**Hand-over: folding pocket stand for a phone or tablet**

The customer sells giveaways to trade-fair exhibitors. They want a stand that visitors carry in a pocket and use on a desk or glass table, for a phone held upright or a tablet on its side. They expect 200,000 a year.

**Devices**
- Tablet: 10 inch, 500 g, up to 7 mm thick. The supports under its lower edge must be at least 80 mm apart.
- Phone: from 65 mm wide, up to 8.5 mm thick.
- The screen leans back 20 to 35 degrees from upright in both uses.
- The stand must not slip on glass or mark the device.

**Carrying**
- Folded, it fits a sleeve of 130 x 35 x 10 mm. That sleeve is already printed.
- No more than 25 g, for mailing.
- It travels with keys, so its colour must not wear off.
- A flat area of at least 40 x 15 mm for the exhibitor's mark.

**Handling**
- It stays at whatever opening the user sets. Moving it takes 0.2 to 2 N at the far end, also after months of use.
- People will force it past fully open. The customer asks for no damage at 20 N, pulled at the ends.
- No small piece may come off at 30 N, pushed or pulled.

**Rules and price**
- REACH, including the phthalate limits, since it is handled daily.
- No more than EUR 0.40 each, packed, ex works, with tooling spread over the first year.

**Our means**
We have presswork, wire bending, wood machining, injection moulding including inserts, sewing, printing and hand assembly. Suppliers cover turned parts, springs, fasteners, die castings, rubber goods, sheet and packaging.

**Design reasoning**

**1. What the tablet does to the stand**

The tablet weighs 4.9 N, or 2.5 N on each of two supports. On its side it is about 175 mm high. Leaning 21 degrees, its centre lies 87 x sin 21 = 31 mm behind its lower edge. If it leans on a support 23 mm up its back, that support takes 4.9 x 31 / 23 = 6.6 N, or 3.3 N a side. The lower edge is levered forward with nearly as much. I design for 7 N a side, about double, to cover careless setting down.

The harder case is a hand forcing the stand open. At 105 mm from a hinge, 20 N is 2,100 N mm.

**2. Two flat legs that open into a V**

- A cradle plate with a prop needs a ledge more than 8.5 mm deep for the phone. With the plate behind it, that fills the 10 mm sleeve, so the ledge must fold as well as the prop: two hinges to pay for out of EUR 0.40.
- A bent wire frame folds small, but has no 40 x 15 mm face for the mark.
- Two flat legs on one hinge fold face to face and spread the supports by their length. They stand on their straight edges with the hinge axis upright, on three points: two hooked ends and the hinge.

I take the third. The blades are solid, 3.8 mm thick in a 4 mm half of the folded stand. Their flat faces are about 18 mm wide at the narrow end, enough for the mark. Going to 5 mm would bring the stand to about 21 x 5/4 = 26 g and fill the sleeve's 10 mm.

**3. Sixty degrees of opening**

The notches lie about 93 mm from the axis. At 60 degrees their middles are 96 mm apart. At 45 degrees they would be 75 mm apart, too close. At 90 degrees the skewed notches would pass only about 5.5 mm of device.

The tablet's centre then lies 88 x cos 30 - 31 = 45 mm ahead of the hinge, inside the three feet.

**4. A notch that still works when skewed**

- The notch is 10.5 mm wide. At full spread it passes 10.5 cos 30 - 4 sin 30 = 7.1 mm with square edges. The 1.1 mm edge rounding brings this to about 7.9 mm.
- At 30 degrees of opening, for a phone, it passes about 9.6 mm.
- The back face leans 24 degrees in the leg's plane. Seen by the device, that is 23 degrees at 30 degrees of opening and 21 at full spread.
- The floor rises 11 degrees towards the front. The lower edge of a thin device can still slide to the lip; a 7 mm phone then leans about 31 degrees. With the back face at 27 degrees it would lean about 34, and one under 6 mm would pass 35.

**5. Soft outside, hard inside**

A hook wholly of rubber would bend under the lip load. So the ABS leg runs on into the hook as a 2.4 mm tongue, with TPE 0.8 mm thick on its faces and 1 mm on its edges. The tongue's neck under the notch is about 8.3 mm deep. In its plane, 7 N at the lip gives 7 x 15 / (2.4 x 8.3² / 6) = 4 MPa, against about 42 MPa at yield. Forcing the stand open bends the neck flatwise: 20 N at 105 mm gives 20 x 16.5 / (8.3 x 2.4² / 6) = 41 MPa, practically at yield. The tongue must grow to about 2.8 mm, for 30 MPa; that leaves 0.6 mm of TPE on its faces and 0.4 mm under the gate dimple.

TPE needs no phthalate plasticiser, unlike ordinary soft PVC. I choose a grade that bonds to ABS. Two 2 mm holes through the tongue also join the two skins. The rubber stands 0.3 mm beyond the blade's straight edge, so it reaches the table first.

**6. Friction without a spring**

A screw with a spring washer would hold the opening, but adds bought metal and an adjustment to a EUR 0.40 article. The plastic does the work instead:

- Two pads on the middle knuckle, 2.9 mm from the axis, each press an outer knuckle aside by 0.12 mm when folded.
- Two ribs on the pin, 0.05 mm over the 3.5 mm bore, grip the middle knuckle over 3 mm.

I estimate 23 N at each pad and 34 N at each rib. With friction of 0.35 that is 0.35 x (2 x 23 x 2.9 + 2 x 34 x 1.75) = 88 N mm, or 0.8 N at the hook. Ribs alone would need about twice the squeeze, on a wall only 0.95 mm thick at the stop's relief.

**7. A stop within an 8 mm knuckle**

Lugs on the fork meet the ends of two recesses in the middle knuckle. Alone they offer about 13 mm³ of area times radius, and 10 N at the hook would put 1,050 / 13 = 81 MPa on them. So a ledge runs right across the fork and meets a 9.8 mm long tooth at the same angle. That adds 9.8 x 1.1 x 3.45 = 37 mm³ and brings the stress down to 21 MPa.

The centre leg's neck, 12 x 3.8 mm, is the next limit. Its surface yields at about 42 x 12 x 3.8² / 6 / 103 = 12 N. A wider neck would narrow the fork's knuckles, so the hinge end itself must widen, to 24 + 2 x 4.5 = 33 mm: 20 N brings a neck of 20 x 103 x 6 / (42 x 3.8²) = 20.4 mm just to yield, and 24 mm leaves about a sixth in hand. The fork's knuckles and a stronger pin must be worked out for the same pull; some 12 x 20 x 8 mm of ABS, about 2 g, comes on.

**8. A pin that snaps in**

The pin is ABS too. Its 5.4 mm head sits in a counterbore. Four ribs hold it fast in the knuckle beneath, and a split tail with two barbs snaps out in the far counterbore. The barbs have 0.5 mm of end room there: the pads' spread takes up to 2 x 0.145 = 0.29 mm at full opening, where they meet a narrower part of the drafted gap, so 0.3 mm would leave next to nothing for pads that press harder. The slot ends 4.6 mm from the foot, before the full round of the middle knuckle at 5.6 mm, so solid pin carries the stop's load there.

**9. Making 200,000 a year**

| Piece | Process | What it asks |
|---|---|---|
| Fork leg | ABS injection moulding, two side cores for bores and counterbores | 1.5 degrees of draft on the blade, 1 degree in the fork's gap |
| Centre leg | ABS injection moulding, two slides for heels, knuckle ends and bore | relief that draws with the mould |
| Tips | TPE shot round each leg's tongue in a second mould | bosses flush on both faces, so the mould pinches the tongue centrally; a dimple for the gate |
| Pin | ABS injection moulding, lying in the parting plane | barbs in that plane, so the slot needs no slide |

The two tips are mirror images, with the gate on the outer face. Colour is in the resin. The legs are gated at the thick hinge end. The pin's ribs are cut low in the mould and brought to size against moulded legs. Only resin, printing ink and packaging are bought.

**10. Assembly**

1. Mould the legs and pin, and trim the gates.
2. Shoot a tip onto each leg.
3. Lay the fork leg in a nest, inner face up.
4. Press the centre leg's knuckle into the fork. The pads' ramps spread it.
5. Press the pin in from the sloping edge, the line on its head about along the legs, until the barbs snap out. This keeps the friction ribs off the thinnest wall while the stand is folded.
6. Open to the stop, close, print and pack.

**11. Check against the brief**

| Target | Verdict |
|---|---|
| Sleeve 130 x 35 x 10 mm | Met: 114.8 x 32.0 x 8 mm, or about 33.4 mm wide with the wider hinge. The hooks may rest up to 1 mm apart (estimate) |
| 25 g | Met as drawn: 21 g. About 23 g with the wider hinge, to be weighed once the stronger pin is settled |
| Tablet 500 g, 7 mm; supports 80 mm apart | Met: about 7.9 mm; 96 mm |
| Phone 65 mm wide, 8.5 mm thick | Met at 30 degrees of opening: notches 52 mm apart, passing 9.6 mm; thick cases don't fit |
| Lean 20 to 35 degrees | Met flat on the back faces: 21 to 23 degrees. Met by phones from 5.5 mm thick that have slid to the lip: a 7 mm one leans about 31, and each millimetre less adds up to 2.5, so 5.5 mm gives at most 31 + 1.5 x 2.5 = 34.8. One under 5 mm would still pass 35; this stays open until the buyer names the thinnest phone |
| No slipping or marking | To be tested. Device and front feet touch rubber; the hinge foot is rounded ABS |
| Colour; flat area for the mark, 40 x 15 mm | Met: the colour goes right through the resin; about 60 x 18 mm is flat |
| 0.2 to 2 N to move | 0.8 N as drawn. Missed by the loosest hinges once the ABS relaxes: about 0.12 N, still twice what a leg's weight asks at the hook (estimate). The pads must press harder, by a squeeze found on aged hinges that keeps the loosest above 0.2 N and the tightest under 2 N. The barbs' 0.5 mm of end room allows a squeeze of up to 0.2 mm at each pad when folded, which takes 2 x 0.225 = 0.45 mm of it at full opening |
| 20 N forced opening | Missed: I expect a set from about 10 N and failure near 16 N. The hinge must widen and the tongue thicken |
| Small pieces hold at 30 N | To be tested, the tips' bond included. The pin's ribs should hold 50 N or more, but the barbs alone only 25 to 40 N, so loose ribs could miss it. Ribs and barbs hold together, so the ribs must be sized to keep at least 10 N in the loosest pin after months: 25 + 10 = 35 N |
| REACH | To be tested on the chosen grades |
| EUR 0.40 | Not costed. Served by three small ABS mouldings, no metal, no glue and a snap-in pin. Before release, tooling for these and the two TPE tips must be quoted, and added to resin, labour, printing and packing: 200,000 x 0.40 = EUR 80,000 has to cover it all |

The soft skin is thin in two places: 0.6 mm under the gate dimple (0.4 mm with the thicker tongue), and where it laps the blade's end. Wear will show there first.

The model that follows has neither the wider hinge with its stronger pin, nor the thicker tongue, nor the harder pads yet. The hinge and the tongue hold up its release; the pads can be raised, and the ribs brought to size, at the mould's trial.

design.py (build123d, millimetres) builds the pieces and their assembly, and ends with product, the parts list, where each made piece names the folder of its shop programs. Its other words: bodies: what moves as one, the first standing still; joins: how the copies of a body hold; joints: a tree, each at 0 in the pose drawn; holds_by: the pair that keeps a setting, or hand, or load; stops: copies that meet at the end of a range; order: each copy with the way it comes from, and how far; show: about six seconds of the product at work; in_place: wound, tied or threaded where it sits; yearly: how many are made in a year; spec: the ratings, loads, sizes and flows of such a product.

FILE: design.py
"""Folding V stand for a phone or tablet: two ABS legs with soft hooks, on one tight snap-in pin.

Every piece has its origin on the hinge axis, at the foot of the hinge: x along the axis, y along the legs.
Folded, the hooks meet at z = 0. In use the stand is spread, and stands on its straight edges at x = 0.
"""
from functools import cache
from math import asin, degrees, radians, tan

from build123d import *


DRAFT, GAP_DRAFT = 1.5, 1

# Blade
THICK, EDGE_R = 4, 1.4               # solid, to bear a hand against the stop; plain inner face
MID = THICK / 2
SET_BACK = 0.2                       # of the inner face: the hooks meet first, and a pinch takes the hinge past shut
HINGE_W = 21
INSET = 0.02                         # the blade's edges lie just inside the hinge's ends
SHOULDER_X, BLADE_CORNER_R = 31, 1.6
KINK_Y, KINK_R = 10.5, 30            # where the sloping edge starts to rise
SEAM_Y, SEAM_ANGLE = 67, 13.5        # the blade's slanted end

# Hook
PROUD = 0.3                          # the rubber stands beyond the blade's edges
LAP = 0.5                            # and laps the blade's rounded end
TIP_EDGE_R = 1.1
HOOK_ANGLE = 11                      # notch floor, lip and toe lean together
BACK_ANGLE = 24                      # the device leans on this face
NOTCH = (10, 88)                     # corner of back face and floor
NOTCH_W, NOTCH_R = 10.5, 0.8
LIP_X, LIP_THICK = 23.5, 11.2
CREST_R, LIP_R, LIP_END_R, TOE_R = 1.6, 3.5, 6, 6
BOSSES = [(6.5, 77.5), (18.5, 78), (6.5, 103.5), (18.5, 102.5)]
BOSS_D, BOSS_HOLE = 5, 2.4
GATE, DIMPLE_D, DIMPLE_DEPTH = (5.5, 90.5), 1.2, 0.2
TONGUE_THICK, TONGUE_EDGE_R, SKIN = 2.4, 0.6, 1         # hard core of the hook
HOOK_ROOT = 2                        # how far the hook's outline reaches into the blade
KEY_HOLES, KEY_HOLE_D = [(12.5, 78), (12.5, 103)], 2    # the two skins join through these

# Hinge
KNUCKLE_R, KNUCKLE_EDGE_R, SEAM_R = THICK, 1, 0.3
OUTER_W = 4.4                        # each outer knuckle
OPENING = 60                         # from folded to the stop
RELIEF_R, LEDGE_R = 2.7, 2.9         # main stop: a ledge right across the fork, in a relief of the middle knuckle
LUG = 1.1                            # the rear stop lugs stand in from the outer knuckles
END_PLAY, SWING_GAP = 0.1, 0.3
HEEL_Y = 2.2                         # the upper blade ends here, over the outer knuckles
COUNTERBORE = 5.7
BORE, TAIL_SEAT = 3.5, 1.4
GAP_Y = 4.6                          # bottom of the fork's gap
PAD_D, PAD_RAMP, PAD_Z = 1.2, 0.4, 2.9                  # friction pads on the middle knuckle's sides
PAD_SQUEEZE = 0.12                   # each springs its outer knuckle aside: their grip keeps the opening

# Pin: pressed in with the line on its head about along the legs, which keeps the friction ribs off the relief when folded
HEAD_D, HEAD_H, HEAD_EDGE_R = 5.4, 1.5, 0.2
LINE_W, LINE_H, PIN_TURN = 0.3, 0.1, -15                # mould line across the head
SHANK_D, SHANK_CHAMFER = BORE - 0.1, 0.2
RIB_D, RIB_ARC, RIB_RAMP = BORE + 0.05, 20, 0.6         # ribs, just tight in the bores; sized at the mould's trial
SEAT_RIBS = 4                        # hold the pin fast in the knuckle under its head
FRICTION_RIBS, FRICTION_L = 2, 3     # run on into the middle knuckle, take up its play and add to the pads' grip
PRONG_X, PRONG_D, PRONG_W = 3.4, 2.9, 1.8               # the split tail lies clear of the bore
SLOT_W, SLOT_END = 1, 4.6            # it ends within the fork, so the stop's load shears solid pin
BARB, BARB_PLAY = 0.3, 0.5           # the barbs snap out behind the far knuckle, with room for the fork's spread
BARB_L, BARB_LAND, LEAD_IN = 0.9, 0.15, 0.45


def slope(angle):
    return tan(radians(angle))


ROOT_X = HINGE_W - INSET
CENTRE_X = OUTER_W + END_PLAY
PAD_H = END_PLAY + PAD_Z * slope(GAP_DRAFT) + PAD_SQUEEZE
SHOULDER_Y = SEAM_Y + SHOULDER_X * slope(SEAM_ANGLE)
RISE = (SHOULDER_X - ROOT_X) / (SHOULDER_Y - KINK_Y)
LEDGE_ANGLE = degrees(asin(MID / LEDGE_R))    # the ledge's tip lies on the blade's middle plane
SEAM = Plane(origin=(0, SEAM_Y, 0), z_dir=Vector(0, 1).rotate(Axis.Z, SEAM_ANGLE))
FROM_BASE, FROM_TOP = ((Align.CENTER, Align.CENTER, end) for end in (Align.MIN, Align.MAX))


def across(x):
    """A plane square to the hinge axis."""
    return Plane.YZ.offset(x)


def on_seam(x, back=0):
    return x, SEAM_Y + x * slope(SEAM_ANGLE) - back


def rounded(corners):
    """A plan from (point, corner radius) pairs."""
    with BuildSketch() as plan:
        Polygon(*[point for point, _ in corners], align=None)
        for point, radius in corners:
            if radius:
                fillet(plan.vertices().sort_by_distance(point)[0], radius)
    return plan.sketch


def blade_plan():
    return rounded([((INSET, -KNUCKLE_R), 0), ((ROOT_X, -KNUCKLE_R), 0), ((ROOT_X, KINK_Y), KINK_R),
                    (on_seam(SHOULDER_X), BLADE_CORNER_R), (on_seam(INSET), BLADE_CORNER_R)])


def hook_plan(skin=0):
    """The hook's outline, less a skin all round; its root reaches back into the blade."""
    up, ahead, notch = Vector(1, 0), Vector(0, 1), Vector(NOTCH)
    lip, floor = (v.rotate(Axis.Z, -HOOK_ANGLE) for v in (up, ahead))
    back, back_normal = (v.rotate(Axis.Z, -BACK_ANGLE) for v in (up, ahead))
    edges = [  # each with the radius of the corner that follows it
        (Axis(on_seam(0, HOOK_ROOT), up.rotate(Axis.Z, SEAM_ANGLE)), 0),                # root
        (Axis((SHOULDER_X + PROUD - skin, SHOULDER_Y), (RISE, 1)), CREST_R),            # shoulder
        (Axis(notch - back_normal * skin, back), NOTCH_R + skin),                       # back face
        (Axis(notch - lip * skin, floor), NOTCH_R + skin),                              # floor
        (Axis(notch + floor * (NOTCH_W + skin), lip), LIP_R - skin),                    # lip
        (Axis(up * (LIP_X - skin), ahead), LIP_END_R - skin),                           # top of the lip
        (Axis(notch + floor * (NOTCH_W + LIP_THICK - skin), lip), TOE_R - skin),        # toe
        (Axis(up * (INSET - PROUD + skin), ahead), 0)]                                  # sole
    return rounded([(edge.intersect(after), r) for (edge, r), (after, _) in zip(edges, edges[1:] + edges[:1])])


def disc(d):
    with BuildSketch() as plan:
        Circle(d / 2)
    return plan.sketch


def drafted(plan, height, edge_r=0, angle=DRAFT):
    """A plan raised from z = 0 with draft, its top edges rounded."""
    with BuildPart() as part:
        extrude(plan, height)
        draft(part.faces().sort_by(Axis.Z)[1:-1], Plane.XY, angle)
        if edge_r:
            fillet(part.faces().sort_by(Axis.Z)[-1].edges(), edge_r)
    return part.part


def slab(plan, thick, edge_r=0, angle=DRAFT, parting=MID, set_back=0):
    """The same to both sides of a parting plane; the lower face may be set back."""
    with BuildPart() as part:
        add(drafted(plan, thick / 2 - set_back, edge_r, angle))
        mirror(about=Plane.XY, mode=Mode.REPLACE)
        add(drafted(plan, thick / 2, edge_r, angle))
    return part.part.moved(Pos(Z=parting))


@cache
def blade():
    """What both legs share, drawn for the upper one: the blade, and the tongue with its hollow bosses."""
    with BuildPart() as part:
        add(slab(blade_plan(), THICK, EDGE_R, set_back=SET_BACK))
        split(bisect_by=Plane.ZX)
        add(slab(hook_plan(SKIN), TONGUE_THICK, TONGUE_EDGE_R))
        with Locations(*BOSSES):
            add(slab(disc(BOSS_D), THICK))
            add(slab(disc(BOSS_HOLE), THICK, angle=-DRAFT), mode=Mode.SUBTRACT)
        with Locations(*KEY_HOLES):
            add(slab(disc(KEY_HOLE_D), TONGUE_THICK, angle=-DRAFT), mode=Mode.SUBTRACT)
    return part.part


def sector(radius, start, sweep):
    """A slice of the knuckle's section; angles run from the legs' direction, the way the upper leg opens."""
    with BuildSketch() as section:
        with BuildLine():
            rim = CenterArc((0, 0), radius, start, sweep)
            Polyline(rim @ 1, (0, 0), rim @ 0)
        make_face()
    return section.sketch


def barrel(start, end, start_r=SEAM_R, end_r=SEAM_R):
    """A knuckle along the hinge axis, with the radii of its two edges."""
    with BuildPart() as part:
        with BuildSketch():
            add(rounded([((start, 0), 0), ((end, 0), 0), ((end, KNUCKLE_R), end_r), ((start, KNUCKLE_R), start_r)]))
        revolve(axis=Axis.X)
    return part.part


def make_centre_leg():
    face_x = CENTRE_X + LUG
    tooth_angle = -LEDGE_ANGLE - OPENING
    with BuildPart() as knuckle:
        add(barrel(face_x, HINGE_W - face_x))
        # relief for the ledge: it ends in the tooth that meets the ledge at full opening, and runs out to the blade
        with BuildSketch(across(0)) as relief:
            add(sector(2 * KNUCKLE_R, tooth_angle, OPENING))
            with PolarLocations(RELIEF_R, 1, -LEDGE_ANGLE):
                Rectangle(THICK, THICK, align=Align.MIN)
            Circle(RELIEF_R, mode=Mode.SUBTRACT)
            fillet(relief.vertices().sort_by_distance(Vector(RELIEF_R, 0).rotate(Axis.Z, tooth_angle))[0], LEDGE_R - RELIEF_R)
        extrude(amount=HINGE_W, mode=Mode.SUBTRACT)
    with BuildPart() as leg:
        add(blade())
        # heels, hollowed to swing round the outer knuckles
        with BuildSketch(across(0), across(HINGE_W - CENTRE_X)):
            Circle(KNUCKLE_R + SWING_GAP)
            Rectangle(2 * HEEL_Y, 3 * THICK)
        extrude(amount=CENTRE_X, mode=Mode.SUBTRACT)
        add(knuckle.part)
        # a sector, whose ends meet the fork's lugs at the same opening
        with BuildSketch(across(CENTRE_X)):
            add(sector(KNUCKLE_R, 90, 90 - OPENING))
        extrude(amount=HINGE_W - 2 * CENTRE_X)
        # friction pads, ramped to lead into the fork
        with Locations(*[Plane((x, 0, PAD_Z), z_dir=(side, 0, 0)) for x, side in ((CENTRE_X, -1), (HINGE_W - CENTRE_X, 1))]):
            Cone(PAD_D / 2 + PAD_RAMP, PAD_D / 2, PAD_H, align=FROM_BASE)
        with Locations(across(HINGE_W)):
            Hole(BORE / 2, HINGE_W)
    return leg.part


def lower_gap():
    """The room between the fork's lugs."""
    with BuildSketch() as plan:
        with Locations((HINGE_W / 2, 0)):
            Rectangle(HINGE_W - 2 * (OUTER_W + LUG), 2 * GAP_Y)
    return slab(plan.sketch, THICK, angle=-GAP_DRAFT, parting=-MID)


@cache
def make_fork_leg():
    with BuildPart() as leg:
        add(blade())
        mirror(about=Plane.XY, mode=Mode.REPLACE)
        add(barrel(0, OUTER_W, start_r=KNUCKLE_EDGE_R))
        add(barrel(HINGE_W - OUTER_W, HINGE_W, end_r=KNUCKLE_EDGE_R))
        # the gap for the middle knuckle is narrower below the axis: its two steps are the lugs
        with BuildSketch(across(OUTER_W - SEAM_R)):
            add(sector(KNUCKLE_R, 180, 180))
        extrude(amount=HINGE_W - 2 * (OUTER_W - SEAM_R))
        with BuildSketch(mode=Mode.PRIVATE) as upper_gap:
            with Locations((HINGE_W / 2, 0)):
                Rectangle(HINGE_W - 2 * OUTER_W, 2 * GAP_Y)
        add(drafted(upper_gap.sketch, KNUCKLE_R, angle=-GAP_DRAFT), mode=Mode.SUBTRACT)
        add(lower_gap(), mode=Mode.SUBTRACT)
        # the ledge, square at its tip
        with BuildSketch(across(OUTER_W)):
            with PolarLocations(LEDGE_R, 1, -LEDGE_ANGLE):
                Rectangle(THICK, THICK, align=Align.MIN)
            with Locations((0, -THICK)):
                Rectangle(2 * THICK, THICK - SET_BACK, align=Align.MIN, mode=Mode.INTERSECT)
        extrude(amount=HINGE_W - 2 * OUTER_W)
        # seats for the pin's head and its barbs
        for end, depth in ((across(HINGE_W), HEAD_H), (-across(0), TAIL_SEAT)):
            with Locations(end):
                CounterBoreHole(BORE / 2, COUNTERBORE / 2, depth, HINGE_W / 2)
    return leg.part


@cache
def make_centre_tip():
    with BuildPart() as tip:
        add(slab(hook_plan(), THICK, TIP_EDGE_R))
        split(bisect_by=SEAM.offset(-LAP))
        add(blade(), mode=Mode.SUBTRACT)
        with Locations(*BOSSES):  # the bosses' holes stay open
            Cylinder((BOSS_D + BOSS_HOLE) / 4, THICK, align=FROM_BASE, mode=Mode.SUBTRACT)
        with Locations((*GATE, THICK)):  # the dimple in which the gate breaks off
            Cone(DIMPLE_D / 2 - DIMPLE_DEPTH, DIMPLE_D / 2, DIMPLE_DEPTH, align=FROM_TOP, mode=Mode.SUBTRACT)
    return tip.part


def make_fork_tip():
    with BuildPart() as tip:
        mirror(make_centre_tip(), about=Plane.XY)
    return tip.part


def rib(start):
    """One rib of the pin, from its ramp up to the head."""
    head_x = HINGE_W - HEAD_H
    with BuildPart() as part:
        with BuildSketch(Plane.XY.rotated((-RIB_ARC / 2, 0, 0))):
            Polygon((start - RIB_RAMP, SHANK_D / 2), (head_x, SHANK_D / 2), (head_x, RIB_D / 2), (start, RIB_D / 2), align=None)
        revolve(axis=Axis.X, revolution_arc=RIB_ARC)
    return part.part


def tail():
    """The stem of the prongs, with two barbs of its own curve, so that they pass the bore when the prongs give."""
    catch_x, r = TAIL_SEAT - BARB_PLAY, PRONG_D / 2
    with BuildPart() as barb:
        with BuildSketch():
            Polygon((catch_x - BARB_L, 0), (catch_x, 0), (catch_x, r), (catch_x - BARB_LAND, r),
                    (catch_x - BARB_L, r - LEAD_IN), align=None)
        revolve(axis=Axis.X)
    with BuildPart() as part:
        with BuildSketch(across(catch_x)):
            Circle(r)
        extrude(amount=PRONG_X - catch_x)
        with GridLocations(0, BORE + 2 * BARB - PRONG_D, 1, 2):
            add(barb.part)
        Box(HINGE_W, HEAD_D, PRONG_W, mode=Mode.INTERSECT)
    return part.part


def make_pin():
    head_x = HINGE_W - HEAD_H
    with BuildPart() as pin:
        with BuildSketch() as profile:
            Polygon((PRONG_X, 0), (HINGE_W, 0), (HINGE_W, HEAD_D / 2), (head_x, HEAD_D / 2), (head_x, SHANK_D / 2),
                    (PRONG_X, SHANK_D / 2), align=None)
            fillet(profile.vertices().sort_by_distance((HINGE_W, HEAD_D / 2))[0], HEAD_EDGE_R)
            chamfer(profile.vertices().sort_by_distance((PRONG_X, SHANK_D / 2))[0], SHANK_CHAMFER)
        revolve(axis=Axis.X)
        # the seat's ribs end with the outer knuckle; the friction ribs run on
        for count, start in ((SEAT_RIBS, HINGE_W - OUTER_W + RIB_RAMP), (FRICTION_RIBS, HINGE_W - CENTRE_X - LUG - FRICTION_L)):
            with Locations(*[Rot(X=360 * i / count) for i in range(count)]):
                add(rib(start))
        # split tail
        add(tail())
        with BuildSketch():
            SlotOverall(2 * SLOT_END, SLOT_W)
        extrude(amount=HEAD_D, both=True, mode=Mode.SUBTRACT)
        # line across the head
        with BuildSketch(Plane.XZ):
            Polygon((HINGE_W, -LINE_W / 2), (HINGE_W + LINE_H, 0), (HINGE_W, LINE_W / 2), align=None)
        extrude(amount=HEAD_D / 2 - 2 * HEAD_EDGE_R, both=True)
    return pin.part


if __name__ == "__main__":
    hinge = Location((0, 0, KNUCKLE_R))
    assembly = Compound(children=[
        hinge * make_fork_leg(),  # Fork leg-1
        hinge * make_fork_tip(),  # Fork tip-1
        hinge * make_centre_leg(),  # Centre leg-1
        hinge * make_centre_tip(),  # Centre tip-1
        hinge * Rot(X=PIN_TURN) * make_pin(),  # Pin-1
    ])

RED, BLACK = "#ee1c2e plastic", "black rubber"
product = {
    "name": "Folding phone stand",
    "yearly": 200000,
    "pieces": {
        "Fork leg": {"folder": "fork_leg", "material": "ABS", "finish": RED},
        "Centre leg": {"folder": "centre_leg", "material": "ABS", "finish": RED},
        "Fork tip": {"folder": "fork_tip", "material": "TPE", "finish": BLACK},
        "Centre tip": {"folder": "centre_tip", "material": "TPE", "finish": BLACK},
        "Pin": {"folder": "pin", "material": "ABS", "finish": RED}},
    "bodies": {"fork": ["Fork leg-1", "Fork tip-1", "Pin-1"], "centre": ["Centre leg-1", "Centre tip-1"]},
    "joins": [["Fork tip-1", "Fork leg-1", "overmould"], ["Centre tip-1", "Centre leg-1", "overmould"],
              ["Pin-1", "Fork leg-1", "press"], ["Pin-1", "Fork leg-1", "snap"]],
    "joints": [{"name": "spread", "type": "hinge", "on": "fork", "moves": "centre", "at": [HINGE_W / 2, 0, KNUCKLE_R],
                "axis": [1, 0, 0], "range": [0, OPENING], "holds_by": ["Fork leg-1", "Centre leg-1"]}],
    "stops": [{"joint": "spread", "at": 0, "between": ["Centre tip-1", "Fork tip-1"]},
              {"joint": "spread", "at": OPENING, "between": ["Centre leg-1", "Fork leg-1"]}],
    "order": [
        {"put": ["Fork leg-1"]},
        {"put": ["Fork tip-1"], "in_place": "poured"},
        {"group": "centre", "steps": [{"put": ["Centre leg-1"]}, {"put": ["Centre tip-1"], "in_place": "poured"}]},
        {"put": ["@centre"], "from": [0, 0, 1], "travel": 15},
        {"put": ["Pin-1"], "from": [1, 0, 0], "travel": 25}],
    "show": [{"move": {"spread": OPENING / 2}, "seconds": 1.2}, {"move": {"spread": OPENING / 2}, "seconds": 0.8},
             {"move": {"spread": OPENING}, "seconds": 1.2}, {"move": {"spread": OPENING}, "seconds": 1},
             {"move": {"spread": 0}, "seconds": 1.8}],
    # a 500 g tablet, with -x as down: its weight on both notch floors, and its lean levering between lips and back faces
    "spec": {"size": [115, 32, 2 * THICK], "grams": 21, "loads": [
        {"on": tip, "newtons": newtons, "way": way, "at": [x, y, KNUCKLE_R + z]}
        for tip, z in (("Fork tip-1", -MID), ("Centre tip-1", MID))
        for newtons, way, (x, y) in ((2.5, [-1, 0, 0], NOTCH), (7, [0, 1, 0], (LIP_X - LIP_R, NOTCH[1] + NOTCH_W)),
                                     (7, [0, -1, 0], (SHOULDER_X, NOTCH[1] - (SHOULDER_X - NOTCH[0]) * slope(BACK_ANGLE))))]},
}
